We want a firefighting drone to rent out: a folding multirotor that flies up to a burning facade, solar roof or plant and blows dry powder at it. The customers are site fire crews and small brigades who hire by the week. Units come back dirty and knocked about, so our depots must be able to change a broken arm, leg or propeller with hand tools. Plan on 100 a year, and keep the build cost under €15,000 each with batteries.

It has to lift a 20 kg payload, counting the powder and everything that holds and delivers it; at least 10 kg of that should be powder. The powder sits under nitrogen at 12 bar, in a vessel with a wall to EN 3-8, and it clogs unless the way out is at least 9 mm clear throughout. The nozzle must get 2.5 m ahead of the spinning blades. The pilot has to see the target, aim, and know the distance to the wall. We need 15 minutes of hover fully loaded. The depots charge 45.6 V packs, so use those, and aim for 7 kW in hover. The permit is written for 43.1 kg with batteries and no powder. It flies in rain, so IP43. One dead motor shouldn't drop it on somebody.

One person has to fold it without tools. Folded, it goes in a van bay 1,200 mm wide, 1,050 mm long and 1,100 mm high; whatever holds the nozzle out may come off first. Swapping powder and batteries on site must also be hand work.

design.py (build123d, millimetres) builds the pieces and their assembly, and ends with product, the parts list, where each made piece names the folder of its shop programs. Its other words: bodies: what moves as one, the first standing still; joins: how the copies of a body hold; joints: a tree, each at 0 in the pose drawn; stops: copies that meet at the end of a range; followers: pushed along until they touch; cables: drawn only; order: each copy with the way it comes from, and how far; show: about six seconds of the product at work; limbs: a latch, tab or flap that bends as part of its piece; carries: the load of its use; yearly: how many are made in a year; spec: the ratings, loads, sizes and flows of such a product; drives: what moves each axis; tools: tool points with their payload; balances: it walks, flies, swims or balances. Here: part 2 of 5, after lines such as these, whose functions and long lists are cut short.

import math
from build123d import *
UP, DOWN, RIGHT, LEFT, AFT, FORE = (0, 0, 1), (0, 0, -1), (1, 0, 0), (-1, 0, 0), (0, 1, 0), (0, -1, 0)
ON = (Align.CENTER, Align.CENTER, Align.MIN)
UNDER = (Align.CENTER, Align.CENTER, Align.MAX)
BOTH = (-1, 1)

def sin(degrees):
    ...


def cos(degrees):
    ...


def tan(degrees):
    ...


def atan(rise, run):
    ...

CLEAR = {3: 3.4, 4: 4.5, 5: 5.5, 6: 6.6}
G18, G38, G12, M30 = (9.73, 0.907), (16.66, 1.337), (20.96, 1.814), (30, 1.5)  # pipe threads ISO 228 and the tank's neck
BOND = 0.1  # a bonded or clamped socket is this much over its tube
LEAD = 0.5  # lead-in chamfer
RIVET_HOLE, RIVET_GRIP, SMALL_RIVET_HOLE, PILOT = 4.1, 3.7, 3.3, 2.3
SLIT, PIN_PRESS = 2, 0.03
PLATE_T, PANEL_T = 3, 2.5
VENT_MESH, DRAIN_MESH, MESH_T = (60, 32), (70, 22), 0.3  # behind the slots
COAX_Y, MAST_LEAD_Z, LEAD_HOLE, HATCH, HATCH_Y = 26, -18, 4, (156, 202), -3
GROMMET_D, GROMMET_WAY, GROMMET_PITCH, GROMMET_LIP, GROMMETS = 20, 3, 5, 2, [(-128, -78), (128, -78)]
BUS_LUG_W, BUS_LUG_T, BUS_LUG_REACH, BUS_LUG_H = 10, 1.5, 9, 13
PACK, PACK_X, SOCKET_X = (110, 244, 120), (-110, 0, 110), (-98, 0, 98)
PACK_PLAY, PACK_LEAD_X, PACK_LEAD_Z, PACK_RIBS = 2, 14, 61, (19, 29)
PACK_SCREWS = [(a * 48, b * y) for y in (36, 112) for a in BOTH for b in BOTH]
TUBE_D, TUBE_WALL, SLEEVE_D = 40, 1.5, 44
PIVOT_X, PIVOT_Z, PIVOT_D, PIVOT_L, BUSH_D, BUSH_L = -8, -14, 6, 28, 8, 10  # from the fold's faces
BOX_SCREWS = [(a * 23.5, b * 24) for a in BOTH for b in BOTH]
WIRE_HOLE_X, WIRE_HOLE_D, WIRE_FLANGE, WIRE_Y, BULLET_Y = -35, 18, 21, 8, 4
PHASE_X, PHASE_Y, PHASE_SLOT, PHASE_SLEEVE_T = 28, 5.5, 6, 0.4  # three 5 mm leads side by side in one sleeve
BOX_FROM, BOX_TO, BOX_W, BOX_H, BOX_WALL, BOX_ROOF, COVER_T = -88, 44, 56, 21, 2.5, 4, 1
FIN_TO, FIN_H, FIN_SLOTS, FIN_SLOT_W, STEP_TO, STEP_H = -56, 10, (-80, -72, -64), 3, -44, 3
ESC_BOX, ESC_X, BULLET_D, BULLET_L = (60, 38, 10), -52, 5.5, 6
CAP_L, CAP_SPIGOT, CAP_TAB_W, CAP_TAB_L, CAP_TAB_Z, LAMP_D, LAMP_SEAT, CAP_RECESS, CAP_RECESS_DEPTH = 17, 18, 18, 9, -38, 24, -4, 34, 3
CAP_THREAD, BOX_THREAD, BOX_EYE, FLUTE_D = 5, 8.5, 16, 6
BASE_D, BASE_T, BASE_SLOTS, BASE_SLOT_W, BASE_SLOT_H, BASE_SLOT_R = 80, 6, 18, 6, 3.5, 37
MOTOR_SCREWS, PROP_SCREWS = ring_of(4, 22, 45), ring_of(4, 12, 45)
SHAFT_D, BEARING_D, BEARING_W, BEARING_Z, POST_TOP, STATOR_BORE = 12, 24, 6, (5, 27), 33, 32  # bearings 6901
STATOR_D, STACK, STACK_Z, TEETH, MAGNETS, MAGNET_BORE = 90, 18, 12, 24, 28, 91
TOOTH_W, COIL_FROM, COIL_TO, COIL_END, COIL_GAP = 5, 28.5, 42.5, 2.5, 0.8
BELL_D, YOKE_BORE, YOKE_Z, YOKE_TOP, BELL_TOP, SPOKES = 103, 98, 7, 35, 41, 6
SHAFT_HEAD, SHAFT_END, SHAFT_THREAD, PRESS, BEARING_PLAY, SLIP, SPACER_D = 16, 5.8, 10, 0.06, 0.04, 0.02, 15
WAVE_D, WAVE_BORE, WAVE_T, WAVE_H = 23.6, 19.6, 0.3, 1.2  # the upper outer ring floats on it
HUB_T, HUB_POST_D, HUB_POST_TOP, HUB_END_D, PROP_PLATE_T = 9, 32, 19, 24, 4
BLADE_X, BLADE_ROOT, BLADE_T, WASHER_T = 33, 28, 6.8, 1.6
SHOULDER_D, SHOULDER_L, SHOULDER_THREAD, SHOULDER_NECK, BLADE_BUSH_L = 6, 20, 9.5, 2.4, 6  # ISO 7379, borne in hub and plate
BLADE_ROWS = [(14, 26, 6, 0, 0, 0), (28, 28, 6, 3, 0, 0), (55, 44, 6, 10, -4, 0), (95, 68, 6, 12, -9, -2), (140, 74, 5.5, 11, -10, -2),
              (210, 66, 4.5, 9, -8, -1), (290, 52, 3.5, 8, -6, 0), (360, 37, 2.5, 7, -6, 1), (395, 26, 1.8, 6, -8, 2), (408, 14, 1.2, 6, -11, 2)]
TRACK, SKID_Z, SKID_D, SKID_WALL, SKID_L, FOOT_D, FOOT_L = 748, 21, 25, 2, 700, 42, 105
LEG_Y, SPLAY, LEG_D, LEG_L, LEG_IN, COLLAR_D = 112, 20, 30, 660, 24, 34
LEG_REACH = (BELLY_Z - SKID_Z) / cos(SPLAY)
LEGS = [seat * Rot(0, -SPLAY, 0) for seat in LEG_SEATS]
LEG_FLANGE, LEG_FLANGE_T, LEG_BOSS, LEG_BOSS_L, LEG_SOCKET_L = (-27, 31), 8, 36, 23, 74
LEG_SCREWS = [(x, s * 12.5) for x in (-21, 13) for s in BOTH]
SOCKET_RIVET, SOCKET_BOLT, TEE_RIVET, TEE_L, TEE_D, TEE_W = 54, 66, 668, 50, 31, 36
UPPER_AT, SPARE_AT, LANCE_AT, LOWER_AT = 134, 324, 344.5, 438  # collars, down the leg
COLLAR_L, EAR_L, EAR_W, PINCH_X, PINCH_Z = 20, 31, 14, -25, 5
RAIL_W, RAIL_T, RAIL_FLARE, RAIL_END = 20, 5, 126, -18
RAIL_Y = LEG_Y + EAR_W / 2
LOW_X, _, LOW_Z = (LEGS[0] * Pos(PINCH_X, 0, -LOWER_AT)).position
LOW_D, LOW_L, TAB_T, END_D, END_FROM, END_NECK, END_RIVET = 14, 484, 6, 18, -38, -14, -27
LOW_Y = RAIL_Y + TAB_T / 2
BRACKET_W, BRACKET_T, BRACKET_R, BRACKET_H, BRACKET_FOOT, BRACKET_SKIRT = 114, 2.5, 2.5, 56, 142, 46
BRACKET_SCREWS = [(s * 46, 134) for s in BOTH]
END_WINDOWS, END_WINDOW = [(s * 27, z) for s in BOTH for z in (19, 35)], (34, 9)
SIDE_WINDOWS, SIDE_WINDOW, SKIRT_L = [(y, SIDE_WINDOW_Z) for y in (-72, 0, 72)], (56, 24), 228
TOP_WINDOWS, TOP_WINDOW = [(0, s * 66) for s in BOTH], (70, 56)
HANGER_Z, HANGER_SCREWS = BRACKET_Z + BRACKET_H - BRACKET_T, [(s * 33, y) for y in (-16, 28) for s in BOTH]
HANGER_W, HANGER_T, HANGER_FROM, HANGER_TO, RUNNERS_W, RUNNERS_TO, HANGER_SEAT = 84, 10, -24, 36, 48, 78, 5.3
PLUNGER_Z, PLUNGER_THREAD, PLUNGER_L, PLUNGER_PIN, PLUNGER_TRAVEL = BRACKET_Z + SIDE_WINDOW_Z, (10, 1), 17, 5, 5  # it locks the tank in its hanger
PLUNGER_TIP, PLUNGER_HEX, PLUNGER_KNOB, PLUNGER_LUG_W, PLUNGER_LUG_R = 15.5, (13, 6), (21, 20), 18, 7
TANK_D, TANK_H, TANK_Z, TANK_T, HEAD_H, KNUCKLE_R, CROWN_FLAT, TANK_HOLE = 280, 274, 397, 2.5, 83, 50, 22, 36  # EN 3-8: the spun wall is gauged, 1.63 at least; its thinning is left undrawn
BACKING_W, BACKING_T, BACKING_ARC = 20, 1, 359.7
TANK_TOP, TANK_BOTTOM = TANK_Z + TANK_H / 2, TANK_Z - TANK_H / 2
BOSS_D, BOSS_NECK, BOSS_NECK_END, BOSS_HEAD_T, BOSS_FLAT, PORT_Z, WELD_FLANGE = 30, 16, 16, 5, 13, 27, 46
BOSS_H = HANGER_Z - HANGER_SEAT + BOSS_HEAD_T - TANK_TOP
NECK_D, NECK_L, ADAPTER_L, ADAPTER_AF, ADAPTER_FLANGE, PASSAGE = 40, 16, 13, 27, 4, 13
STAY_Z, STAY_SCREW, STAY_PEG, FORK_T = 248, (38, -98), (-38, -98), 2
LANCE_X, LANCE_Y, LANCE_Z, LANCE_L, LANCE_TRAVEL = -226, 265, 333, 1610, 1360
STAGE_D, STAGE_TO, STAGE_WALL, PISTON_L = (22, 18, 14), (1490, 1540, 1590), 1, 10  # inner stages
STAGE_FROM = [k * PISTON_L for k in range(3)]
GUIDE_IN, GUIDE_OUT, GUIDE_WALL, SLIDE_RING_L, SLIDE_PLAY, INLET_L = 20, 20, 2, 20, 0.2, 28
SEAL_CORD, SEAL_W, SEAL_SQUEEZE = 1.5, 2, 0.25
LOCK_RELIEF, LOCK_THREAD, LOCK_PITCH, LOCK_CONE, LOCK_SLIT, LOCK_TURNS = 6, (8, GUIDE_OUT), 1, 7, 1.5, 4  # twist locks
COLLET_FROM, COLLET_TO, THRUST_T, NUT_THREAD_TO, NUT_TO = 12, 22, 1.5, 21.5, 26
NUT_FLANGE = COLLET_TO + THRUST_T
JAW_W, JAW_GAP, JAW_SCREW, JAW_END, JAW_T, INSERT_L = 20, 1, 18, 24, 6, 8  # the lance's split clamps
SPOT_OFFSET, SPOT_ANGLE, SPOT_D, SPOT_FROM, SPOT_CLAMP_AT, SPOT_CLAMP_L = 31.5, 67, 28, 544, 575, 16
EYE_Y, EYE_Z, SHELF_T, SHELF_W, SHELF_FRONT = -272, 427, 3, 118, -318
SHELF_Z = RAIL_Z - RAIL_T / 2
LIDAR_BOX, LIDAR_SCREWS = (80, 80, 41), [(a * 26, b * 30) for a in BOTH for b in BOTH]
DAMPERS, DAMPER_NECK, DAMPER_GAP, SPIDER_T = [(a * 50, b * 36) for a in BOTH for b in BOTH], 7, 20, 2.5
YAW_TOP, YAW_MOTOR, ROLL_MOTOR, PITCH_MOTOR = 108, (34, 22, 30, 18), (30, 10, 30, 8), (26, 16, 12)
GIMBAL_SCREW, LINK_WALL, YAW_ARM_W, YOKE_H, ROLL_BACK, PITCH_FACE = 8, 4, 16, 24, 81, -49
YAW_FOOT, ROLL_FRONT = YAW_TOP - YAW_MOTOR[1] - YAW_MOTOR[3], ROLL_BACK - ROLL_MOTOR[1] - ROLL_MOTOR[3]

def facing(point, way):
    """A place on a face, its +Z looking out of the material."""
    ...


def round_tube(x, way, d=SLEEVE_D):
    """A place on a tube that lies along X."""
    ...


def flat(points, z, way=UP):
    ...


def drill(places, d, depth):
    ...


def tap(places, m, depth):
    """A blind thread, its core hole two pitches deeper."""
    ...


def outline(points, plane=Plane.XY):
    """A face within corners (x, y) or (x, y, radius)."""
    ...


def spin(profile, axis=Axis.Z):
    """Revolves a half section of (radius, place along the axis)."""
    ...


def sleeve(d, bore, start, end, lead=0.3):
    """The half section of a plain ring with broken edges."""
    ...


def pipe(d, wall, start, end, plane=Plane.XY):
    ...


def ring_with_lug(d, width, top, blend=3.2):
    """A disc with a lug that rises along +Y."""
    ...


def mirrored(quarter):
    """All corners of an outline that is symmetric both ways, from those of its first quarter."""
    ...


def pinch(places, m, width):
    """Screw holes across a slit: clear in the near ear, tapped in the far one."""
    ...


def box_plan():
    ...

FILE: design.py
def phase_slot(z, width=PHASE_SLOT):
    with BuildSketch() as slot:
        with Locations((PHASE_X, 0)):
            SlotCenterToCenter(2 * PHASE_Y, width, rotation=90)
    return Plane.XY.offset(z) * slot.sketch


BOX_THREADS, BOX_PILOT = flat(BOX_SCREWS, 0, DOWN), 1


def make_controller_box():
    side, boss, ear_x = BOX_W / 2 - BOX_WALL, BOX_SCREWS[-1][1] - 4, BOX_SCREWS[-1][0]
    wall = [(BOX_FROM + BOX_WALL, side, 4.2)]
    for x in (-ear_x, ear_x):
        wall += [(x - 9, side, 4.2), (x - 3, boss, 3), (x + 3, boss, 3), (x + 9, side, 4.2)]
    wall.append((BOX_TO - BOX_WALL, side, 4.2))
    with BuildPart() as box:
        extrude(box_plan(), BOX_H + FIN_H)
        for start, height in ((FIN_TO, STEP_H), (STEP_TO, 0)):
            with Locations((start, 0, BOX_H + height)):
                Box(2 * BOX_TO - BOX_FROM, BOX_W, FIN_H, align=(Align.MIN, Align.CENTER, Align.MIN), mode=Mode.SUBTRACT)
        with Locations(*[(x, 0, BOX_H + STEP_H) for x in FIN_SLOTS]):
            Box(FIN_SLOT_W, BOX_W, FIN_H, align=ON, mode=Mode.SUBTRACT)
        with Locations((0, 0, BOX_H)):
            Cylinder((BEARING_D - BOND) / 2, BOX_PILOT, align=ON)  # centres the motor
        extrude(outline(wall + [(x, -y, r) for x, y, r in wall[::-1]]), BOX_H - BOX_ROOF, mode=Mode.SUBTRACT)
        drill(flat([(0, 0)], BOX_H + BOX_PILOT), BOX_EYE, BOX_ROOF + BOX_PILOT)
        drill(flat(MOTOR_SCREWS, BOX_H), CLEAR[4], BOX_ROOF)
        extrude(phase_slot(BOX_H), -BOX_ROOF, mode=Mode.SUBTRACT)
        tap(BOX_THREADS, 3, BOX_THREAD)
    return box.part


def make_controller_cover():
    with BuildPart() as cover:
        extrude(box_plan(), COVER_T)
        drill(flat(BOX_SCREWS, COVER_T), CLEAR[3], COVER_T)
        drill(flat([(WIRE_HOLE_X, 0)], COVER_T), WIRE_FLANGE + 0.5, COVER_T)
    return cover.part


# ---------------------------------------------------------------- motor and propeller
SEAT_R, POST_R = (BEARING_D + BEARING_PLAY) / 2, STATOR_BORE / 2 - 0.02
BASE_SECTION = [(SEAT_R + LEAD, 0), (BASE_D / 2, 0), (BASE_D / 2, BASE_T - LEAD), (BASE_D / 2 - LEAD, BASE_T), (POST_R + 2, BASE_T), (POST_R + 2, STACK_Z), (POST_R, STACK_Z),
                (POST_R, POST_TOP - LEAD), (POST_R - LEAD, POST_TOP), (SEAT_R + LEAD, POST_TOP), (SEAT_R, POST_TOP - LEAD), (SEAT_R, BEARING_Z[1] - WAVE_H), (SEAT_R - 1.5, BEARING_Z[1] - WAVE_H),
                (SEAT_R - 1.5, BEARING_Z[0] + BEARING_W), (SEAT_R, BEARING_Z[0] + BEARING_W), (SEAT_R, LEAD)]


def make_motor_base():
    with BuildPart() as base:
        spin(BASE_SECTION)
        with BuildSketch():  # cooling notches
            with PolarLocations(BASE_SLOT_R + 5, BASE_SLOTS, 10):
                SlotCenterToCenter(10, BASE_SLOT_W)
        extrude(amount=BASE_SLOT_H, mode=Mode.SUBTRACT)
        drill(flat(MOTOR_SCREWS, BASE_T), 4, BASE_T)
        extrude(phase_slot(0), BASE_T, mode=Mode.SUBTRACT)
    return base.part


RIM_R, WEB_Z, RIM_WALL, CAP_COLLAR_R, CAP_HUB_R, CAP_HUB_Z = (YOKE_BORE - 0.06) / 2, BELL_TOP - 3.5, 2.5, 7.5, 17, POST_TOP + 1
CAP_SECTION = [(SHAFT_D / 2, POST_TOP), (CAP_COLLAR_R, POST_TOP), (CAP_COLLAR_R, CAP_HUB_Z), (CAP_HUB_R, CAP_HUB_Z), (CAP_HUB_R, WEB_Z), (RIM_R - RIM_WALL, WEB_Z), (RIM_R - RIM_WALL, YOKE_TOP - 4),
               (RIM_R - LEAD, YOKE_TOP - 4), (RIM_R, YOKE_TOP - 4 + LEAD), (RIM_R, YOKE_TOP), (BELL_D / 2, YOKE_TOP), (BELL_D / 2, BELL_TOP - 2), (BELL_D / 2 - 2, BELL_TOP),
               (SHAFT_D / 2, BELL_TOP)]


def cap_windows():
    with BuildSketch() as windows:
        Circle(RIM_R - 5)
        Circle(CAP_HUB_R + 4, mode=Mode.SUBTRACT)
        with PolarLocations(RIM_R / 2, SPOKES):
            Rectangle(RIM_R, 7, mode=Mode.SUBTRACT)
        fillet(windows.vertices(), 4.2)
    return windows.sketch


def make_rotor_cap():
    with BuildPart() as cap:
        spin(CAP_SECTION)
        extrude(cap_windows(), BELL_TOP, mode=Mode.SUBTRACT)
        drill(flat(PROP_SCREWS, BELL_TOP), 4, BELL_TOP - CAP_HUB_Z)
    return cap.part


YOKE_SECTION = sleeve(BELL_D, YOKE_BORE, YOKE_Z, YOKE_TOP, LEAD)


def make_rotor_yoke():
    with BuildPart() as yoke:
        spin(YOKE_SECTION)
    return yoke.part


SHAFT_TOP = BELL_TOP + 3
SHAFT_SECTION = [(0, SHAFT_END), (SHAFT_D / 2 - LEAD, SHAFT_END), ((SHAFT_D - SLIP) / 2, SHAFT_END + LEAD), ((SHAFT_D - SLIP) / 2, POST_TOP), ((SHAFT_D + PRESS) / 2, POST_TOP + LEAD),
                 ((SHAFT_D + PRESS) / 2, BELL_TOP), (SHAFT_HEAD / 2 - 0.02, BELL_TOP), (SHAFT_HEAD / 2 - 0.02, SHAFT_TOP - LEAD), (SHAFT_HEAD / 2 - LEAD, SHAFT_TOP), (0, SHAFT_TOP)]


def make_motor_shaft():
    with BuildPart() as shaft:
        spin(SHAFT_SECTION)
        tap([facing((0, 0, SHAFT_END), DOWN)], 5, SHAFT_THREAD)
    return shaft.part


SPACER_SECTION = sleeve(SPACER_D, SHAFT_D + BOND, 0, BEARING_Z[1] - BEARING_Z[0] - BEARING_W, 0.2)


def make_bearing_spacer():  # the shaft's screw clamps both inner rings through it
    with BuildPart() as spacer:
        spin(SPACER_SECTION)
    return spacer.part


def hub_plan():
    flank = math.degrees(math.asin((HUB_POST_D - HUB_END_D) / 2 / BLADE_X))
    with BuildSketch() as plan:
        Circle(HUB_POST_D / 2)
        with Locations(*BLADE_BOLTS):
            Circle(HUB_END_D / 2)
        Polygon(*mirrored([(BLADE_X + HUB_END_D / 2 * sin(flank), HUB_END_D / 2 * cos(flank)), (HUB_POST_D / 2 * sin(flank), HUB_POST_D / 2 * cos(flank))]), align=None)
    return plan.sketch


BLADE_BOLTS = [(BLADE_X, 0), (-BLADE_X, 0)]


def make_propeller_hub():
    with BuildPart() as hub:
        extrude(hub_plan(), HUB_T)
        Cylinder(HUB_POST_D / 2, HUB_POST_TOP, align=ON)
        drill(flat([(0, 0)], HUB_POST_TOP), SHAFT_HEAD, HUB_POST_TOP)
        drill(flat(PROP_SCREWS, HUB_POST_TOP), CLEAR[4], HUB_POST_TOP)
        drill(flat(BLADE_BOLTS, HUB_T), SHOULDER_D, HUB_T)
    return hub.part


def make_propeller_plate():
    with BuildPart() as plate:
        extrude(hub_plan(), PROP_PLATE_T)
        drill(flat(PROP_SCREWS, PROP_PLATE_T), CLEAR[4], PROP_PLATE_T)
        drill(flat(BLADE_BOLTS, PROP_PLATE_T), SHOULDER_D, PROP_PLATE_T)
    return plate.part


def make_blade_ccw():
    """Leading edge toward +Y."""
    with BuildPart() as blade:
        for x, chord, thick, angle, sweep_back, drop in BLADE_ROWS:
            foil = min(angle / 6, 1)
            points = [(chord / 2 * cos(t), thick / 2 * sin(t) * (1 + 0.45 * foil * cos(t)) + 0.03 * foil * chord * sin(t) ** 2) for t in range(0, 360, 30)]
            with BuildSketch(Plane.YZ.offset(x)):
                with BuildLine():
                    Spline([(sweep_back + y * cos(angle) - z * sin(angle), drop + y * sin(angle) + z * cos(angle)) for y, z in points], periodic=True)
                make_face()
        loft()
        with BuildSketch():
            Circle(BLADE_ROOT / 2)
            Rectangle(20, BLADE_ROOT, align=(Align.MIN, Align.CENTER))
            Circle(BUSH_D / 2, mode=Mode.SUBTRACT)
        extrude(amount=BLADE_T / 2, both=True)
    return blade.part


def make_blade_cw():
    with BuildPart() as blade:
        mirror(make_blade_ccw(), about=Plane.XZ)
    return blade.part


# ---------------------------------------------------------------- landing gear and payload rails
def round_leg(down, sides, d):
    return [facing((0, s * d / 2, -down), (0, s, 0)) for s in sides]


def through_leg(down, d):
    """Outboard and inboard."""
    return [facing((s * d / 2, 0, -down), (s, 0, 0)) for s in (1, -1)]


LEG_BORE_R, LEG_WAY = (LEG_D + BOND) / 2, 20
LEVEL = Rot(0, SPLAY, 0)  # the belly's plane, seen from a leg
LEG_SOCKET_SECTION = [(LEG_WAY / 2, -LEG_BOSS_L), (COLLAR_D / 2, -LEG_BOSS_L), (COLLAR_D / 2, LEAD - LEG_SOCKET_L), (COLLAR_D / 2 - LEAD, -LEG_SOCKET_L),
                      (LEG_BORE_R + LEAD, -LEG_SOCKET_L), (LEG_BORE_R, LEAD - LEG_SOCKET_L), (LEG_BORE_R, -LEG_IN), (LEG_WAY / 2, -LEG_IN)]
LEG_THREADS = [LEVEL * p for p in flat(LEG_SCREWS, 0)]
SOCKET_HOLES = round_leg(SOCKET_RIVET, BOTH, COLLAR_D) + through_leg(SOCKET_BOLT, COLLAR_D)


def leg_socket_side(length):
    """The socket seen along Y: a level flange on a boss that leans with the leg."""
    level = lambda x, z: tuple((LEVEL * Pos(x, 0, z)).position)[::2]
    half, neck = LEG_BOSS / 2, lambda x: (x, (-LEG_FLANGE_T - x * sin(SPLAY)) / cos(SPLAY), 5.2)
    return outline([level(LEG_FLANGE[0], 0), level(LEG_FLANGE[0], -LEG_FLANGE_T), neck(-half), (-half, -length), (half, -length), neck(half),
                    level(LEG_FLANGE[1], -LEG_FLANGE_T), level(LEG_FLANGE[1], 0)], Plane.XZ)


def make_leg_socket():
    with BuildPart() as socket:
        extrude(leg_socket_side(LEG_BOSS_L), LEG_BOSS / 2, both=True)
        spin(LEG_SOCKET_SECTION)
        drill([Pos(0, 0, LEG_WAY / 2)], LEG_WAY, LEG_IN + LEG_WAY / 2)
        drill(LEG_THREADS[:2], 4, LEG_FLANGE_T)
        tap(LEG_THREADS[2:], 4, LEG_FLANGE_T)
        drill(SOCKET_HOLES, RIVET_HOLE, 4)
    return socket.part


LEG_HOLES = [p for down in (SOCKET_RIVET, TEE_RIVET) for p in round_leg(down - LEG_IN, BOTH, LEG_D)] + through_leg(SOCKET_BOLT - LEG_IN, LEG_D) + \
            [p for down in (UPPER_AT, SPARE_AT, LANCE_AT, LOWER_AT) for p in round_leg(down - LEG_IN, [-1], LEG_D)]


def make_leg():
    with BuildPart() as leg:
        pipe(LEG_D, TUBE_WALL, -LEG_L, 0)
        drill(LEG_HOLES, RIVET_HOLE, 4)
    return leg.part


def make_foot_tee():
    seat = LEG_REACH - LEG_IN - LEG_L
    with BuildPart() as tee:
        spin([(0, 0), (11, 0), (12, 10), (COLLAR_D / 2, seat - 1), (COLLAR_D / 2, TEE_L), (LEG_D / 2 + LEAD, TEE_L), (LEG_D / 2 + BOND, TEE_L - LEAD), (LEG_D / 2 + BOND, seat), (0, seat)])
        Cylinder(TEE_D / 2, TEE_W, rotation=(90, 0, 0))
        drill([facing((0, TEE_W / 2, 0), AFT)], SKID_D + 2 * BOND, TEE_W)
        drill(round_leg(TEE_RIVET - LEG_REACH, BOTH, COLLAR_D), RIVET_HOLE, 4)
    return tee.part


def make_skid():
    with BuildPart() as skid:
        pipe(SKID_D, SKID_WALL, -SKID_L / 2, SKID_L / 2)
    return skid.part


def make_skid_sleeve():
    with BuildPart() as foot:
        pipe(FOOT_D, (FOOT_D - SKID_D - BOND) / 2, 0, FOOT_L)
    return foot.part


COLLAR_PINCHES = [facing((PINCH_X, -EAR_W / 2, s * PINCH_Z), FORE) for s in BOTH]


def make_leg_collar():
    with BuildPart() as collar:
        with BuildSketch():
            add(ring_with_lug(COLLAR_D, EAR_W, EAR_L), rotation=90)
            Circle(LEG_BORE_R, mode=Mode.SUBTRACT)
            Rectangle(EAR_L, SLIT, align=(Align.MAX, Align.CENTER), mode=Mode.SUBTRACT)
        extrude(amount=COLLAR_L / 2, both=True)
        pinch(COLLAR_PINCHES, 4, EAR_W)
        drill(round_leg(0, [-1], COLLAR_D), RIVET_HOLE, 4)
    return collar.part


def beside_collar(x, z, origin):
    """A point of a collar's ear, in the upright plane of the rails, measured from the middle of its two screws."""
    return origin + (x - PINCH_X) * cos(SPLAY) - z * sin(SPLAY), (x - PINCH_X) * sin(SPLAY) + z * cos(SPLAY)


RAIL_X = (LEGS[0] * Pos(PINCH_X, 0, -UPPER_AT)).position.X
RAIL_HOLES = [(a * x, z) for a in BOTH for x, z in (beside_collar(PINCH_X, s * PINCH_Z, RAIL_X) for s in BOTH)]
RAIL_SCREWS = [(x, y - RAIL_Y) for x, y in BRACKET_SCREWS]


def make_upper_rail():
    top, low = COLLAR_L / 2, -COLLAR_L / 2
    end = [(RAIL_FLARE, -RAIL_T / 2, 12), (*beside_collar(-EAR_L, low, RAIL_X), 3), (*beside_collar(RAIL_END, low, RAIL_X), 1),
           (*beside_collar(RAIL_END, top, RAIL_X), 1), (*beside_collar(-EAR_L, top, RAIL_X), 3), (RAIL_FLARE, RAIL_T / 2, 12)]
    with BuildPart() as rail:
        extrude(outline(end + [(-x, z, r) for x, z, r in end[::-1]], Plane.XZ), -RAIL_W)
        drill([facing((x, RAIL_W, z), AFT) for x, z in RAIL_HOLES], CLEAR[4], RAIL_W)
        drill(flat(RAIL_SCREWS, RAIL_T / 2), CLEAR[4], RAIL_T)
    return rail.part


LOW_HOLES = [round_tube(s * (LOW_X + END_RIVET), way, LOW_D) for s in BOTH for way in (FORE, AFT)]
END_RIVETS = [round_tube(END_RIVET, way, END_D) for way in (FORE, AFT)]


def make_lower_rail():
    with BuildPart() as rail:
        pipe(LOW_D, TUBE_WALL, -LOW_L / 2, LOW_L / 2, Plane.YZ)
        drill(LOW_HOLES, SMALL_RIVET_HOLE, 4)
    return rail.part


END_SECTION = [(0, END_NECK), (0, LOW_L / 2 - LOW_X), ((LOW_D + BOND) / 2, LOW_L / 2 - LOW_X), ((LOW_D + BOND) / 2, END_FROM + LEAD), ((LOW_D + BOND) / 2 + LEAD, END_FROM),
               (END_D / 2 - LEAD, END_FROM), (END_D / 2, END_FROM + LEAD), (END_D / 2, END_NECK)]
END_HOLES = [beside_collar(PINCH_X, s * PINCH_Z, 0) for s in BOTH]


def make_rail_end():
    nose = lambda z: ((RAIL_END - PINCH_X - z * sin(SPLAY)) / cos(SPLAY), z, 1.5)
    with BuildPart() as end:
        spin(END_SECTION, Axis.X)
        extrude(outline([(END_NECK, -COLLAR_L / 2), nose(-COLLAR_L / 2), nose(COLLAR_L / 2), (END_NECK, COLLAR_L / 2)], Plane.XZ), TAB_T / 2, both=True)
        drill([facing((x, TAB_T / 2, z), AFT) for x, z in END_HOLES], CLEAR[4], TAB_T)
        drill(END_RIVETS, SMALL_RIVET_HOLE, 4)
    return end.part


def make_payload_bracket():
    t, r, top, wall, side = BRACKET_T, BRACKET_R, BRACKET_H, RAIL_Y + BRACKET_T, BRACKET_W / 2
    hat = [(BRACKET_FOOT, 0), (BRACKET_FOOT, t), (wall, t, r), (wall, top, r + t)]
    lining = [(RAIL_Y, top - t, r), (RAIL_Y, 0, r + t)]
    other = lambda points: [(-p[0], *p[1:]) for p in points[::-1]]
    skirt, skirt_lining = [(side, top - BRACKET_SKIRT), (side, top, r + t)], [(side - t, top - t, r), (side - t, top - BRACKET_SKIRT)]
    with BuildPart() as bracket:
        extrude(outline(hat + other(hat) + other(lining) + lining, Plane.YZ), side - r - t, both=True)
        extrude(outline(skirt + other(skirt) + other(skirt_lining) + skirt_lining, Plane.XZ), SKIRT_L / 2, both=True)
        for plane, places, size in ((Plane.XZ, END_WINDOWS, END_WINDOW), (Plane.YZ, SIDE_WINDOWS, SIDE_WINDOW), (Plane.XY, TOP_WINDOWS, TOP_WINDOW)):
            with BuildSketch(plane):
                with Locations(*places):
                    RectangleRounded(*size, 3)
            extrude(amount=BRACKET_FOOT, both=True, mode=Mode.SUBTRACT)
        drill(flat([(x, s * y) for x, y in BRACKET_SCREWS for s in BOTH], t), CLEAR[4], t)
        drill(flat(HANGER_SCREWS, top), CLEAR[6], t)
    return bracket.part


PLUNGER_SEAT = facing((PLUNGER_TIP + PLUNGER_L, 0, PLUNGER_Z - HANGER_Z), RIGHT)


def plunger_lug():
    with BuildSketch() as lug:
        with Locations((PLUNGER_TIP + PLUNGER_L / 2, 0)):
            RectangleRounded(PLUNGER_L, PLUNGER_LUG_W, 1)
    return lug.sketch


def make_tank_hanger():
    side = [(HANGER_W / 2, HANGER_FROM, 5), (HANGER_W / 2, HANGER_TO, 5), (RUNNERS_W / 2, HANGER_TO + 12, 8), (RUNNERS_W / 2, RUNNERS_TO, 3)]
    with BuildPart() as hanger:
        extrude(outline(side + [(-x, y, r) for x, y, r in side[::-1]]), -HANGER_T)
        extrude(plunger_lug(), PLUNGER_Z - PLUNGER_LUG_R - HANGER_Z)
        for width, depth in ((BOSS_D + 0.4, HANGER_SEAT), (BOSS_NECK + 0.4, HANGER_T)):  # the tank's head slides in from behind, on two runners
            with BuildSketch():
                with Locations((0, RUNNERS_TO / 2)):
                    SlotCenterToCenter(RUNNERS_TO, width, rotation=90)
            extrude(amount=-depth, mode=Mode.SUBTRACT)
        drill(flat(HANGER_SCREWS, 0), 6, HANGER_T)
        drill([PLUNGER_SEAT], PLUNGER_THREAD[0], PLUNGER_L)
    return hanger.part


def make_neck_stay():
    """Sits on the lower rail, which is its X axis."""
    seat, (screw_x, screw_y) = STAY_Z - LOW_Z, STAY_SCREW
    with BuildPart() as stay:
        side = [(35, 0), (screw_x + 9, screw_y + LOW_Y - 8, 6), (screw_x + 9, screw_y + LOW_Y + 10, 6)]
        extrude(outline(side + [(-p[0], *p[1:]) for p in side[::-1]], Plane.XY.offset(seat)), 5)
        with Locations(*[(s * 27, 0, 0) for s in BOTH]):
            Cylinder(10, 16, rotation=(0, 90, 0))
            Box(16, 12, -seat, align=(Align.CENTER, Align.MIN, Align.MAX))
        with Locations((screw_x, screw_y + LOW_Y, seat)):
            Cylinder(7, 11, align=ON)
        with Locations((STAY_PEG[0], STAY_PEG[1] + LOW_Y, seat)):
            Cylinder(2.55, 2 * FORK_T, align=UNDER)
        drill([facing((40, 0, 0), RIGHT)], LOW_D + 2 * BOND, 80)
        drill([facing((screw_x, screw_y + LOW_Y, seat), DOWN)], 6, 11)  # heat-set insert M5
    return stay.part


def make_neck_hook():  # two of them, one turned over, close round the tank's neck
    (x, y), rim = STAY_SCREW, NECK_D / 2 + 11
    with BuildPart() as hook:
        with BuildSketch():
            add(outline([(-x - 9, y - 10, 6), (x + 9, y - 10, 6), (x + 9, y + 14, 6), (12, -rim - 3, 6), (12, rim, 4), (-rim, rim, rim - 4), (-rim, -rim, 10), (-x - 9, y + 14, 6)]))
            with Locations((NECK_D / 2, 0)):
                SlotCenterToCenter(NECK_D, NECK_D + 0.8, mode=Mode.SUBTRACT)
            with Locations(STAY_SCREW, STAY_PEG):
                Circle(CLEAR[5] / 2, mode=Mode.SUBTRACT)
        extrude(amount=FORK_T)
    return hook.part


# ---------------------------------------------------------------- tank
KNUCKLE_AT = (TANK_D / 2 - KNUCKLE_R, TANK_H / 2 - HEAD_H)
CROWN_R = ((KNUCKLE_AT[0] - CROWN_FLAT) ** 2 + HEAD_H ** 2 - KNUCKLE_R ** 2) / (2 * (HEAD_H - KNUCKLE_R))
CROWN_ANGLE = atan(KNUCKLE_AT[0] - CROWN_FLAT, CROWN_R - HEAD_H)


def tank_skin(inset):
    """The half shell's section from the centre hole to the girth seam, inset under its outside."""
    with BuildLine() as skin:
        crown = CenterArc((CROWN_FLAT, TANK_H / 2 - CROWN_R), CROWN_R - inset, 90, -CROWN_ANGLE)
        knuckle = CenterArc(KNUCKLE_AT, KNUCKLE_R - inset, 90 - CROWN_ANGLE, CROWN_ANGLE - 90)
        Line((TANK_HOLE / 2, TANK_H / 2 - inset), crown @ 0)
        Line(knuckle @ 1, (TANK_D / 2 - inset, 0))
    return skin.line


def make_tank_half():  # the girth weld is dressed no lower than the shell, and the tank is proved at 25 bar before coating
    outside, inside = tank_skin(0), tank_skin(TANK_T)
    with BuildPart() as half:
        with BuildSketch(Plane.XZ):
            with BuildLine():
                add([outside, inside])
                Line((TANK_HOLE / 2, TANK_H / 2), (TANK_HOLE / 2, TANK_H / 2 - TANK_T))
                Line((TANK_D / 2, 0), (TANK_D / 2 - TANK_T, 0))
            make_face()
        revolve(axis=Axis.Z)
    return half.part


BACKING_R = TANK_D / 2 - TANK_T - BACKING_T


def make_backing_ring():  # lines the two halves up and backs their weld
    with BuildPart() as ring:
        with BuildSketch(Plane.XZ):
            with Locations((BACKING_R, 0)):
                Rectangle(BACKING_T, BACKING_W, align=(Align.MIN, Align.CENTER))
        revolve(axis=Axis.Z, revolution_arc=BACKING_ARC)
    return ring.part


SPIGOT_R, BOSS_WAY = TANK_HOLE / 2 - 0.15, 10
WELD_END = [(SPIGOT_R - LEAD, -3), (SPIGOT_R, LEAD - 3), (SPIGOT_R, 0), (WELD_FLANGE / 2 - 1, 0), (WELD_FLANGE / 2 - 1, 3)]
BOSS_SECTION = [(0, PORT_Z + 8), (BOSS_WAY / 2, PORT_Z + 8), (BOSS_WAY / 2, -3), *WELD_END, (BOSS_D / 2, 3), (BOSS_D / 2, BOSS_H - BOSS_NECK_END), (BOSS_NECK / 2, BOSS_H - BOSS_NECK_END),
                (BOSS_NECK / 2, BOSS_H - BOSS_HEAD_T), (BOSS_D / 2, BOSS_H - BOSS_HEAD_T), (BOSS_D / 2, BOSS_H - LEAD), (BOSS_D / 2 - LEAD, BOSS_H), (0, BOSS_H)]
PORT_FLAT = 18
PORTS = [facing(Vector(way) * BOSS_FLAT + (0, 0, PORT_Z), way) for way in (FORE, LEFT)]  # gauge and charging valve
PLUNGER_HOLE, PLUNGER_BORE = facing((BOSS_D / 2, 0, PLUNGER_Z - TANK_TOP), RIGHT), PLUNGER_PIN + 0.2


def make_tank_boss():
    with BuildPart() as boss:
        spin(BOSS_SECTION)
        with Locations(*PORTS):
            Box(PORT_FLAT, PORT_FLAT, 4, align=ON, mode=Mode.SUBTRACT)
        drill(PORTS, G18[0], BOSS_FLAT)
        drill([PLUNGER_HOLE], PLUNGER_BORE, PLUNGER_TRAVEL)
    return boss.part


SEAL_SEAT, SEAL_DEPTH, SEAL_NECK = 31.5, 3.4, 27.5  # O-ring 27 x 2.5
NECK_SECTION = [(M30[0] / 2, -3), *WELD_END, (NECK_D / 2, 3), (NECK_D / 2, NECK_L - LEAD), (NECK_D / 2 - LEAD, NECK_L), (SEAL_SEAT / 2 + 0.3, NECK_L), (SEAL_SEAT / 2, NECK_L - 0.8),
                (SEAL_SEAT / 2, NECK_L - SEAL_DEPTH), (M30[0] / 2, NECK_L - SEAL_DEPTH)]


def make_tank_neck():
    with BuildPart() as neck:
        spin(NECK_SECTION)
    return neck.part


ADAPTER_UP, ADAPTER_DOWN, RELIEF, ADAPTER_RELIEF_D = 15, 12, 3, 18
ADAPTER_END = ADAPTER_L + ADAPTER_DOWN
ADAPTER_SECTION = [(PASSAGE / 2, -ADAPTER_UP), (M30[0] / 2 - 1, -ADAPTER_UP), (M30[0] / 2, 1 - ADAPTER_UP), (M30[0] / 2, -SEAL_DEPTH), (SEAL_NECK / 2, -SEAL_DEPTH), (SEAL_NECK / 2, 0),
                   (19, 0), (19, ADAPTER_L), (ADAPTER_RELIEF_D / 2, ADAPTER_L), (ADAPTER_RELIEF_D / 2, ADAPTER_L + RELIEF), (G12[0] / 2, ADAPTER_L + RELIEF), (G12[0] / 2, ADAPTER_END - 1.2), (G12[0] / 2 - 1.2, ADAPTER_END),
                   (PASSAGE / 2, ADAPTER_END)]


def make_valve_adapter():
    with BuildPart() as adapter:
        spin(ADAPTER_SECTION)
        with BuildSketch(Plane.XY.offset(ADAPTER_FLANGE)):
            Circle(NECK_D)
            RegularPolygon(ADAPTER_AF / 2, 6, major_radius=False, mode=Mode.SUBTRACT)
        extrude(amount=ADAPTER_L - ADAPTER_FLANGE, mode=Mode.SUBTRACT)
    return adapter.part


# ---------------------------------------------------------------- lance
def lance_stage(k):
    with BuildPart() as tube:
        pipe(STAGE_D[k], STAGE_WALL, 0, STAGE_TO[k] - STAGE_FROM[k])
    return tube.part


def make_lance_outer():
    return lance_stage(0)


def make_lance_middle():
    return lance_stage(1)


def make_lance_inner():
    return lance_stage(2)

def end_fitting(d, bore, length, nose=2):
    """The half section of a fitting that is bonded over a tube of d, which ends at z = 0."""
    r, socket = d / 2 + GUIDE_WALL, (d + BOND) / 2
    return [(bore / 2, 0), (socket, 0), (socket, LEAD - GUIDE_IN), (socket + LEAD, -GUIDE_IN), (r - LEAD, -GUIDE_IN), (r, LEAD - GUIDE_IN), (r, length - nose), (r - 1, length), (bore / 2, length)]


def stage_bore(k):
    return STAGE_D[k] - 2 * STAGE_WALL


def lock_thread(k):
    return STAGE_D[k] + 3, LOCK_PITCH


def lock_cone(k, z):
    return (stage_bore(k) + SLIDE_PLAY) / 2 + (z - COLLET_FROM) * tan(LOCK_CONE), z


def guide_section(k):
    """A socket, and a threaded nose with the collet's cone in it. With the nut off, the next stage draws out through it for cleaning."""
    plain, r = end_fitting(STAGE_D[k], stage_bore(k) + SLIDE_PLAY, GUIDE_OUT), lock_thread(k)[0] / 2
    return plain[:6] + [(plain[5][0], LOCK_RELIEF), (r - 0.8, LOCK_RELIEF), (r - 0.8, LOCK_THREAD[0]), (r, LOCK_THREAD[0]), (r, GUIDE_OUT - LEAD), (r - LEAD, GUIDE_OUT),
                        lock_cone(k, GUIDE_OUT), lock_cone(k, COLLET_FROM)]


def lance_guide(k):
    with BuildPart() as guide:
        spin(guide_section(k))
    return guide.part


def make_outer_guide():
    return lance_guide(0)


def make_middle_guide():
    return lance_guide(1)


def collet_section(k):
    return [(STAGE_D[k + 1] / 2, COLLET_FROM), lock_cone(k, COLLET_FROM), lock_cone(k, COLLET_TO), (STAGE_D[k + 1] / 2, COLLET_TO)]


def lock_collet(k):
    with BuildPart() as collet:
        spin(collet_section(k))
        Box(STAGE_D[k], LOCK_SLIT, COLLET_TO, align=(Align.MIN, Align.CENTER, Align.MIN), mode=Mode.SUBTRACT)
    return collet.part


def make_outer_collet():
    return lock_collet(0)


def make_middle_collet():
    return lock_collet(1)


def lock_nut_section(k):
    """It turns on a PTFE ring, not on the cone. With thread and cone greased, 2 N m hold the stage with 800 N; with the nozzle blocked the gas pushes with 380 N."""
    r, core, eye = lock_thread(k)[0] / 2 + 1.5, (lock_thread(k)[0] - LOCK_PITCH) / 2, STAGE_D[k + 1] / 2 + SLIDE_PLAY
    return [(core, LOCK_THREAD[0]), (r - LEAD, LOCK_THREAD[0]), (r, LOCK_THREAD[0] + LEAD), (r, NUT_FLANGE), (r - 1.5, NUT_TO), (eye, NUT_TO), (eye, NUT_FLANGE), (core, NUT_FLANGE)]


def lock_nut(k):
    with BuildPart() as nut:
        spin(lock_nut_section(k))
        drill([facing((0, 0, LOCK_THREAD[0]), DOWN)], lock_thread(k)[0], NUT_THREAD_TO - LOCK_THREAD[0])
    return nut.part


def make_outer_lock_nut():  # knurled
    return lock_nut(0)


def make_middle_lock_nut():  # knurled
    return lock_nut(1)


def slide_ring_section(k):
    return sleeve(stage_bore(k - 1) - SLIDE_PLAY, STAGE_D[k] + BOND, 0, SLIDE_RING_L, 0.2)


def make_middle_slide_ring():
    with BuildPart() as ring:
        spin(slide_ring_section(1))
    return ring.part


def make_inner_slide_ring():
    with BuildPart() as ring:
        spin(slide_ring_section(2))
    return ring.part


def seal_groove(k):
    """Diameter and both flanks of the groove for a piston's O-ring."""
    return stage_bore(k - 1) - 2 * (SEAL_CORD - SEAL_SQUEEZE), [(s * SEAL_W - PISTON_L) / 2 for s in BOTH]


def piston_section(k):
    """Bonded over a stage's rear end; its O-ring keeps the powder from between the tubes and wipes the bore."""
    r, socket, way, (groove, (start, end)) = (stage_bore(k - 1) - SLIDE_PLAY) / 2, (STAGE_D[k] + BOND) / 2, stage_bore(k) / 2 - 1, seal_groove(k)
    return [(way, -PISTON_L), (r - 0.3, -PISTON_L), (r, 0.3 - PISTON_L), (r, start), (groove / 2, start), (groove / 2, end), (r, end), (r, GUIDE_IN - 0.2), (r - 0.2, GUIDE_IN),
            (socket + 0.2, GUIDE_IN), (socket, GUIDE_IN - 0.2), (socket, 0), (way, 0)]


def make_middle_piston():
    with BuildPart() as piston:
        spin(piston_section(1))
    return piston.part


def make_inner_piston():
    with BuildPart() as piston:
        spin(piston_section(2))
    return piston.part


NOZZLE_SECTION, INLET_SECTION = end_fitting(STAGE_D[2], 10, LANCE_L - STAGE_TO[2]), end_fitting(STAGE_D[0], G38[0] - G38[1], INLET_L, 6)
INLET_THREAD = 13


def make_nozzle():
    with BuildPart() as nozzle:
        spin(NOZZLE_SECTION)
    return nozzle.part


def make_lance_inlet():
    with BuildPart() as inlet:
        spin(INLET_SECTION)
        drill([Pos(0, 0, INLET_L)], G38[0], INLET_THREAD)
    return inlet.part


LANCE_IN_CLAMP = ((LEGS[2] * Pos(0, 0, -LANCE_AT)).inverse() * Pos(LANCE_X, -LEG_Y, LANCE_Z)).position
JAW_SEATS = [facing(LANCE_IN_CLAMP + Vector(JAW_GAP / 2, 0, s * JAW_SCREW), LEFT) for s in BOTH]
CAP_SEATS = [seat * Pos(0, 0, JAW_GAP + JAW_T) for seat in JAW_SEATS]


def lance_seat():
    drill([facing(LANCE_IN_CLAMP + Vector(0, JAW_W / 2, 0), AFT)], STAGE_D[0] + BOND, JAW_W)


def make_lance_clamp():
    x, _, z = LANCE_IN_CLAMP
    with BuildPart() as clamp:
        Cylinder(COLLAR_D / 2, COLLAR_L)
        extrude(outline([(-12, z + JAW_END), (x + JAW_GAP / 2, z + JAW_END), (x + JAW_GAP / 2, z - JAW_END), (x + 12, z - JAW_END, 4), (-16, z), (-12, -9)], Plane.XZ), JAW_W / 2, both=True)
        Cylinder(LEG_D / 2 + BOND, 2 * COLLAR_L, mode=Mode.SUBTRACT)
        lance_seat()
        drill(round_leg(0, BOTH, COLLAR_D), RIVET_HOLE, 4)
        drill(JAW_SEATS, 5, INSERT_L)  # heat-set inserts M4
    return clamp.part


def make_lance_cap():  # with both caps off, the lance lifts out sideways
    with BuildPart() as cap:
        with BuildSketch(Plane.XZ.shift_origin(LANCE_IN_CLAMP)):
            Circle(STAGE_D[0] / 2 + 3.5)
            RectangleRounded(JAW_GAP + 2 * JAW_T, 2 * JAW_END, 1.5)
            with Locations((-JAW_GAP / 2, 0)):
                Rectangle(JAW_END, 2 * JAW_END, align=(Align.MIN, Align.CENTER), mode=Mode.SUBTRACT)
        extrude(amount=JAW_W / 2, both=True)
        lance_seat()
        drill(CAP_SEATS, CLEAR[4], JAW_T)
    return cap.part


SPOT_WEB, SPOT_SLIT, SPOT_BOSS = 14, 3.2, 10
SPOT_PINCH = facing(((SPOT_OFFSET + (STAGE_D[0] - SPOT_D) / 2) / 2, -SPOT_WEB / 2, 0), FORE)


def make_spotlight_clamp():
    with BuildPart() as clamp:
        with BuildSketch():
            Circle(STAGE_D[0] / 2 + 2)
            with Locations((SPOT_OFFSET, 0)):
                Circle(SPOT_D / 2 + 2)
            Rectangle(SPOT_OFFSET, SPOT_WEB, align=(Align.MIN, Align.CENTER))
            Rectangle(SPOT_OFFSET, SPOT_BOSS, align=(Align.MIN, Align.MIN))
            with Locations((SPOT_PINCH.position.X, -SPOT_WEB / 2 - 5)):
                RectangleRounded(8.4, 10, 1, mode=Mode.SUBTRACT)  # room for the screw's head
            Circle((STAGE_D[0] + BOND) / 2, mode=Mode.SUBTRACT)
            with Locations((SPOT_OFFSET, 0)):
                Circle((SPOT_D + BOND) / 2, mode=Mode.SUBTRACT)
            Rectangle(SPOT_OFFSET, SPOT_SLIT, align=(Align.MIN, Align.CENTER), mode=Mode.SUBTRACT)
        extrude(amount=SPOT_CLAMP_L / 2, both=True)
        drill([SPOT_PINCH], PILOT, SPOT_WEB / 2 + SPOT_BOSS)
        drill([SPOT_PINCH], CLEAR[3], SPOT_WEB / 2)
    return clamp.part


# ---------------------------------------------------------------- gimbal; its origin is where its three axes meet
def make_sensor_shelf():
    back, front = -RAIL_Y - EYE_Y, SHELF_FRONT - EYE_Y
    side = [(SHELF_W / 2, front, 6), (SHELF_W / 2, -front, 6), (34, 70, 12), (34, back - 50, 12), (BRACKET_W / 2 - 3, back - 28, 6), (BRACKET_W / 2 - 3, back, 4)]
    with BuildPart() as shelf:
        with BuildSketch():
            add(outline(side + [(-x, y, r) for x, y, r in side[::-1]]))
            with Locations((0, 88)):
                RectangleRounded(32, 60, 8, mode=Mode.SUBTRACT)
        extrude(amount=SHELF_T)
        drill(flat([(x, -y - EYE_Y) for x, y in BRACKET_SCREWS], SHELF_T), CLEAR[4], SHELF_T)
        drill(flat(LIDAR_SCREWS, SHELF_T), CLEAR[3], SHELF_T)
        drill(flat(DAMPERS, SHELF_T), DAMPER_NECK, SHELF_T)
    return shelf.part


SPIDER_PAD_Z = SHELF_Z - SHELF_T - DAMPER_GAP - SPIDER_T - EYE_Z
YAW_SCREWS = [(0, s * GIMBAL_SCREW) for s in BOTH]


def make_gimbal_spider():
    reach, hub = math.hypot(*DAMPERS[0]), YAW_MOTOR[0] / 2 + 4
    rib = [(0, YAW_TOP), (hub + 3, YAW_TOP, 4), (reach - 14, SPIDER_PAD_Z, 6), (reach, SPIDER_PAD_Z)]
    with BuildPart() as spider:
        with Locations((0, 0, YAW_TOP)):
            Cylinder(hub, LINK_WALL, align=ON)
        with Locations(*[(x, y, SPIDER_PAD_Z) for x, y in DAMPERS]):
            Cylinder(8, SPIDER_T, align=ON)
        for x, y in DAMPERS:
            arm = rib + [(reach, SPIDER_PAD_Z + SPIDER_T), (reach - 12, SPIDER_PAD_Z + SPIDER_T, 4), (hub + 4, YAW_TOP + LINK_WALL, 6), (0, YAW_TOP + LINK_WALL)]
            extrude(outline(arm, Plane.XZ.rotated((0, 0, atan(y, x)))), 5, both=True)
        drill(flat(DAMPERS, SPIDER_PAD_Z + SPIDER_T), DAMPER_NECK, SPIDER_T)
        drill(flat(YAW_SCREWS, YAW_TOP + LINK_WALL), CLEAR[3], LINK_WALL)
    return spider.part


YAW_ARM_SCREWS = flat(YAW_SCREWS, YAW_FOOT - LINK_WALL, DOWN) + [facing((0, ROLL_BACK + LINK_WALL, s * GIMBAL_SCREW), AFT) for s in BOTH]
YOKE_SCREWS = [facing((s * GIMBAL_SCREW, ROLL_FRONT - LINK_WALL, 0), FORE) for s in BOTH] + [facing((PITCH_FACE - LINK_WALL, s * GIMBAL_SCREW, 0), LEFT) for s in BOTH]


def make_yaw_arm():
    t = LINK_WALL
    with BuildPart() as arm:
        extrude(outline([(-14, YAW_FOOT), (-14, YAW_FOOT - t), (22, YAW_FOOT - t, 8), (ROLL_BACK, 22, 8), (ROLL_BACK, -14), (ROLL_BACK + t, -14), (ROLL_BACK + t, 26, 12), (25, YAW_FOOT, 12)], Plane.YZ),
                YAW_ARM_W / 2, both=True)
        drill(YAW_ARM_SCREWS, CLEAR[3], t)
    return arm.part


def make_roll_yoke():
    t = LINK_WALL
    with BuildPart() as yoke:
        extrude(outline([(13, ROLL_FRONT), (13, ROLL_FRONT - t), (PITCH_FACE, ROLL_FRONT - t, 18), (PITCH_FACE, -13), (PITCH_FACE - t, -13), (PITCH_FACE - t, ROLL_FRONT, 18 + t)]), YOKE_H / 2, both=True)
        drill(YOKE_SCREWS, CLEAR[3], t)
    return yoke.part


# ---------------------------------------------------------------- standard parts
HEADS = {"ISO4762": {3: (5.5, 3, 2.5), 4: (7, 4, 3)}, "ISO7380": {3: (5.7, 1.65, 2), 4: (7.6, 2.2, 2.5), 5: (9.5, 2.75, 3), 6: (10.5, 3.3, 4)}}


def hexagon(across, start, end, mode=Mode.ADD):
    with BuildSketch() as section:
        RegularPolygon(across / 2, 6, major_radius=False)
    extrude(Plane.XY.offset(start) * section.sketch, end - start, mode=mode)


def make_screw(standard, m, length):
    head, high, key = HEADS[standard][m]
    top = [(head / 2, high - 0.3), (head / 2 - 0.3, high)] if standard == "ISO4762" else [(head / 2, 0.15 * high), (0.41 * head, 0.6 * high), (0.62 * key, high)]
    with BuildPart() as screw:
        spin([(0, -length), (0.38 * m, -length), (m / 2, 0.12 * m - length), (m / 2, 0), (head / 2, 0), *top, (0, high)])
        hexagon(key, 0.45 * high, high, Mode.SUBTRACT)
    return screw.part


def make_tapping_screw(length):
    with BuildPart() as screw:
        spin([(0, -length), (0.3, -length), (1.45, 2.3 - length), (1.45, 0), (2.75, 0), (2.75, 1.4), (1.8, 2.4), (0, 2.4)])
    return screw.part


def make_set_screw(length):
    with BuildPart() as screw:
        spin([(0, -length), (1.55, -length), (2, 0.5 - length), (2, 0), (0, 0)])
        hexagon(2, -2.5, 0, Mode.SUBTRACT)
    return screw.part


def make_spring_pin(d, length):
    with BuildPart() as pin:
        spin(sleeve(d + PIN_PRESS, 0.6 * d, -length, 0, 0.075 * d))
        Box(d / 8, d, length, align=(Align.CENTER, Align.MAX, Align.MAX), mode=Mode.SUBTRACT)
    return pin.part


def make_shoulder_screw():
    r, top = SHOULDER_D / 2 - 0.01, SHOULDER_L + 4.5
    with BuildPart() as screw:
        spin([(0, -SHOULDER_THREAD), (2, -SHOULDER_THREAD), (2.5, LEAD - SHOULDER_THREAD), (2.5, -SHOULDER_NECK), (1.9, -SHOULDER_NECK), (1.9, 0), (r - 0.2, 0), (r, 0.2), (r, SHOULDER_L),
              (5, SHOULDER_L), (5, top - 0.4), (4.6, top), (0, top)])
        hexagon(3, top - 2.4, top, Mode.SUBTRACT)
    return screw.part


def make_wave_washer():
    """Three waves, at its working height."""
    rise = (WAVE_H - WAVE_T) / 2
    with BuildPart() as washer:
        with BuildLine(mode=Mode.PRIVATE):
            rims = [Spline([(d / 2 * cos(a), d / 2 * sin(a), rise + rise * cos(3 * a)) for a in range(0, 360, 10)], periodic=True) for d in (WAVE_BORE, WAVE_D)]
        extrude(Face.make_surface_from_curves(*[rim.edge() for rim in rims]), WAVE_T, dir=UP)
    return washer.part


def make_press_nut(m, shank, shank_l, body, high):
    with BuildPart() as nut:
        spin([(m / 2, -shank_l), (shank / 2, -shank_l), (shank / 2, 0), (body / 2, 0), (body / 2, high), (m / 2, high)])
    return nut.part


def make_bus_lug():
    """Its barrel stands upright beside the eye."""
    with BuildPart() as lug:
        with BuildSketch():
            with Locations((BUS_LUG_REACH / 2, 0)):
                SlotCenterToCenter(BUS_LUG_REACH, BUS_LUG_W)
            Circle(2.65, mode=Mode.SUBTRACT)
        extrude(amount=BUS_LUG_T)
        with Locations((BUS_LUG_REACH, 0, 0)):
            Cylinder(3.5, BUS_LUG_H, align=ON)
    return lug.part


def make_plunger_body():
    r = PLUNGER_THREAD[0] / 2
    with BuildPart() as body:
        spin([(0, -PLUNGER_L), (r - 0.6, -PLUNGER_L), (r, 0.6 - PLUNGER_L), (r, 0), (0, 0)])
        hexagon(PLUNGER_HEX[0], 0, PLUNGER_HEX[1])
        Hole(PLUNGER_PIN / 2 + 0.03)
    return body.part


def make_plunger_pin():
    pin, tip, r, low, high = PLUNGER_PIN / 2, -PLUNGER_L - PLUNGER_TRAVEL, PLUNGER_KNOB[0] / 2, PLUNGER_HEX[1] + 0.3, PLUNGER_KNOB[1]
    with BuildPart() as plunger:
        spin([(0, tip), (pin - 0.4, tip), (pin, tip + 0.4), (pin, low), (0.6 * r, low), (0.6 * r, low + 0.35 * high, 5), (r, low + 0.6 * high, 2), (r, low + 0.8 * high, 3), (0.4 * r, low + high, 5), (0, low + high)])
    return plunger.part


def make_mesh(size):
    with BuildPart() as mesh:
        with BuildSketch():
            RectangleRounded(*size, 4)
        extrude(amount=MESH_T)
    return mesh.part


def make_blanking_plug():
    r = LEAD_HOLE / 2
    with BuildPart() as plug:
        spin([(0, 1), (r + 1.5, 1, 0.5), (r + 1.5, 0), (r, 0), (r, -PANEL_T), (r + 0.6, -PANEL_T), (r - 0.5, -PANEL_T - 2), (0, -PANEL_T - 2)])
    return plug.part


def make_wire_bush():
    r = (WIRE_HOLE_D - BOND) / 2
    with BuildPart() as bush:
        spin([(r - 1.2, -5, 0.5), (r, -5), (r, 0), (WIRE_FLANGE / 2, 0), (WIRE_FLANGE / 2, COVER_T), (r - 1.2, COVER_T, 0.5)])
    return bush.part


def make_phase_sleeve():
    with BuildPart() as sheath:
        for width, mode in ((PHASE_SLOT - BOND, Mode.ADD), (PHASE_SLOT - BOND - 2 * PHASE_SLEEVE_T, Mode.SUBTRACT)):
            extrude(phase_slot(-BOX_ROOF, width), BOX_ROOF + BASE_T + 1, mode=mode)
    return sheath.part


def make_cable_tie(d, reach, width):
    """Drawn round a tube of d and a bundle of this width that stands out to reach along +Y."""
    def loop(more):
        half, r = width / 2 + more, d / 2 + more
        turn = atan(reach + more, half) - math.degrees(math.acos(r / math.hypot(half, reach + more)))
        side = [(0, 0), (r * cos(turn), r * sin(turn)), (half, reach + more, 1 + more)]
        with BuildSketch() as sketch:
            Circle(r)
            add(outline(side + [(-p[0], *p[1:]) for p in side[:0:-1]]))
        return sketch.sketch

    with BuildPart() as tie:
        extrude(loop(1.2) - loop(0), 1.8, both=True)
        with Locations((0, reach + 1, 0)):
            Box(6.4, 4.6, 6.2, align=(Align.CENTER, Align.MIN, Align.CENTER))
    return tie.part


def make_nut(m, across, high, collar=0):
    with BuildPart() as nut:
        hexagon(across, 0, high)
        if collar:
            Cylinder(0.46 * across, high + collar, align=ON)
        Hole(m / 2)
    return nut.part


def make_ring(d, bore, length):
    with BuildPart() as ring:
        pipe(d, (d - bore) / 2, 0, length)
    return ring.part


def make_dowel(d, length):
    with BuildPart() as pin:
        Cylinder(d / 2, length, align=ON)
        chamfer(pin.edges().filter_by(GeomType.CIRCLE), d / 10)
    return pin.part


def make_rivet(d, grip):
    """A blind rivet as set."""
    with BuildPart() as rivet:
        spin([(0, -grip - d), (0.54 * d, -grip - d), (0.72 * d, -grip - 0.4 * d), (d / 2, -grip), (d / 2, 0), (d, 0), (d, 0.14 * d), (0.6 * d, 0.35 * d), (0.3 * d, 0.4 * d), (0.3 * d, 0), (0, 0)])
    return rivet.part


def make_o_ring(bore, cord):
    with BuildPart() as ring:
        Torus((bore + cord) / 2, cord / 2)
    return ring.part


def make_grommet(ways):
    """It is slit to each way, so that the leads go in with their plugs on; the slits are left undrawn"""
    with BuildPart() as grommet:
        with Locations((0, 0, GROMMET_LIP / 2), (0, 0, -PLATE_T - GROMMET_LIP / 2)):
            Cylinder(GROMMET_D / 2 + 1.5, GROMMET_LIP)
        fillet(grommet.edges(), 0.4 * GROMMET_LIP)
        Cylinder(GROMMET_D / 2, PLATE_T, align=UNDER)
        with GridLocations(GROMMET_PITCH, 0, ways, 1):
            Hole(GROMMET_WAY / 2)
    return grommet.part


def make_thumb_screw(m, length):
    collar, high = 1.5 * m, 2 * m + 1.5
    with BuildPart() as screw:
        spin([(0, -length), (m / 2, -length), (m / 2, 0), (m, 0), (m, collar), (2 * m, collar, 0.5), (2 * m, high, 0.5), (0, high)])
    return screw.part


def make_insert(m):
    with BuildPart() as insert:
        pipe(m + 1, 0.5, -INSERT_L, 0)
    return insert.part


# ---------------------------------------------------------------- bought units
def make_case(size, corner=3):
    with BuildPart() as case:
        with BuildSketch():
            RectangleRounded(size[0], size[1], corner)
        extrude(amount=size[2])
        chamfer(case.edges().group_by(Axis.Z)[-1], 1)
    return case.part


PHASE_SOCKETS = [facing((ESC_BOX[0] / 2, s * PHASE_Y, ESC_BOX[2] / 2), RIGHT) for s in (-1, 0, 1)]


def make_speed_controller():
    with BuildPart() as controller:
        add(make_case(ESC_BOX))
        drill(PHASE_SOCKETS, BULLET_D - 0.3, BULLET_L)
        drill(flat([(WIRE_HOLE_X - ESC_X, s * BULLET_Y) for s in BOTH], ESC_BOX[2]), BULLET_D, BULLET_L)
    return controller.part


def make_stator():
    with BuildPart() as stator:
        with BuildSketch():
            Circle(STATOR_D / 2)
            Circle(STATOR_D / 2 - 1.5, mode=Mode.SUBTRACT)
            with PolarLocations(STATOR_D / 2, TEETH, 180 / TEETH):
                Rectangle(5, 2, mode=Mode.SUBTRACT)
            with PolarLocations(STATOR_D / 2 - 10, TEETH):
                Rectangle(18, TOOTH_W)
            Circle(27)
            Circle(23, mode=Mode.SUBTRACT)
            Circle(STATOR_BORE / 2 + 2)
            with PolarLocations(20, 6):
                Rectangle(9, 4)
            Circle(STATOR_BORE / 2, mode=Mode.SUBTRACT)
        extrude(amount=STACK)
    return stator.part


def make_windings():  # each coil fills its half of the two slots beside its tooth
    side = [(r, r * tan(180 / TEETH) - COIL_GAP / 2) for r in (COIL_FROM, COIL_TO)]
    coil = outline(side + [(r, -w) for r, w in side[::-1]])
    with BuildPart() as coils:
        with BuildSketch():
            with PolarLocations(0, TEETH):
                add(coil)
        extrude(amount=STACK / 2 + COIL_END, both=True)
        with PolarLocations((COIL_FROM + COIL_TO) / 2, TEETH):
            Box(COIL_TO - COIL_FROM, TOOTH_W, STACK, mode=Mode.SUBTRACT)
        pipe(62, 6, -STACK / 2 - 3, -STACK / 2 - 1)  # the phase links
    return coils.part


def make_magnet_ring():
    with BuildPart() as magnets:
        with BuildSketch():
            Circle((YOKE_BORE - BOND) / 2)
            Circle(MAGNET_BORE / 2, mode=Mode.SUBTRACT)
            with PolarLocations(MAGNET_BORE / 2, MAGNETS):
                Rectangle(5, 2, mode=Mode.SUBTRACT)
        extrude(amount=STACK)
    return magnets.part


def make_arm_lamp():
    with BuildPart() as lamp:
        spin([(0, 0), (LAMP_D / 2, 0), (LAMP_D / 2, 18), (LAMP_D / 2 - 3, 18), (LAMP_D / 2 - 3, 21, 2.9), (0, 21)])
    return lamp.part


def make_battery():
    with BuildPart() as pack:
        Box(*PACK, align=ON)
        fillet(pack.edges(), 3)
        extrude(outline([(-48, PACK[2] - 1), (-22, PACK[2] + 9, 30), (22, PACK[2] + 9, 30), (48, PACK[2] - 1), (42, PACK[2] - 1), (21, PACK[2] + 7, 28), (-21, PACK[2] + 7, 28), (-42, PACK[2] - 1)], Plane.YZ),
                12, both=True)  # carrying handle
        drill(flat(PACK_SCREWS, PACK[2]), 6, 1.5)
        with Locations(*flat(PACK_SCREWS, PACK[2] - 1.5)):  # the heads of the lid's screws
            Cylinder(2.5, 1.2, align=ON)
        with Locations(*[(0, PACK[1] / 2, z) for z in PACK_RIBS]):
            Box(0.7 * PACK[0], 1.6, 3)
        with Locations(*[facing((s * PACK_LEAD_X, PACK[1] / 2, PACK_LEAD_Z), AFT) for s in BOTH]):  # the collars of its leads
            Cylinder(6, 2)
    return pack.part
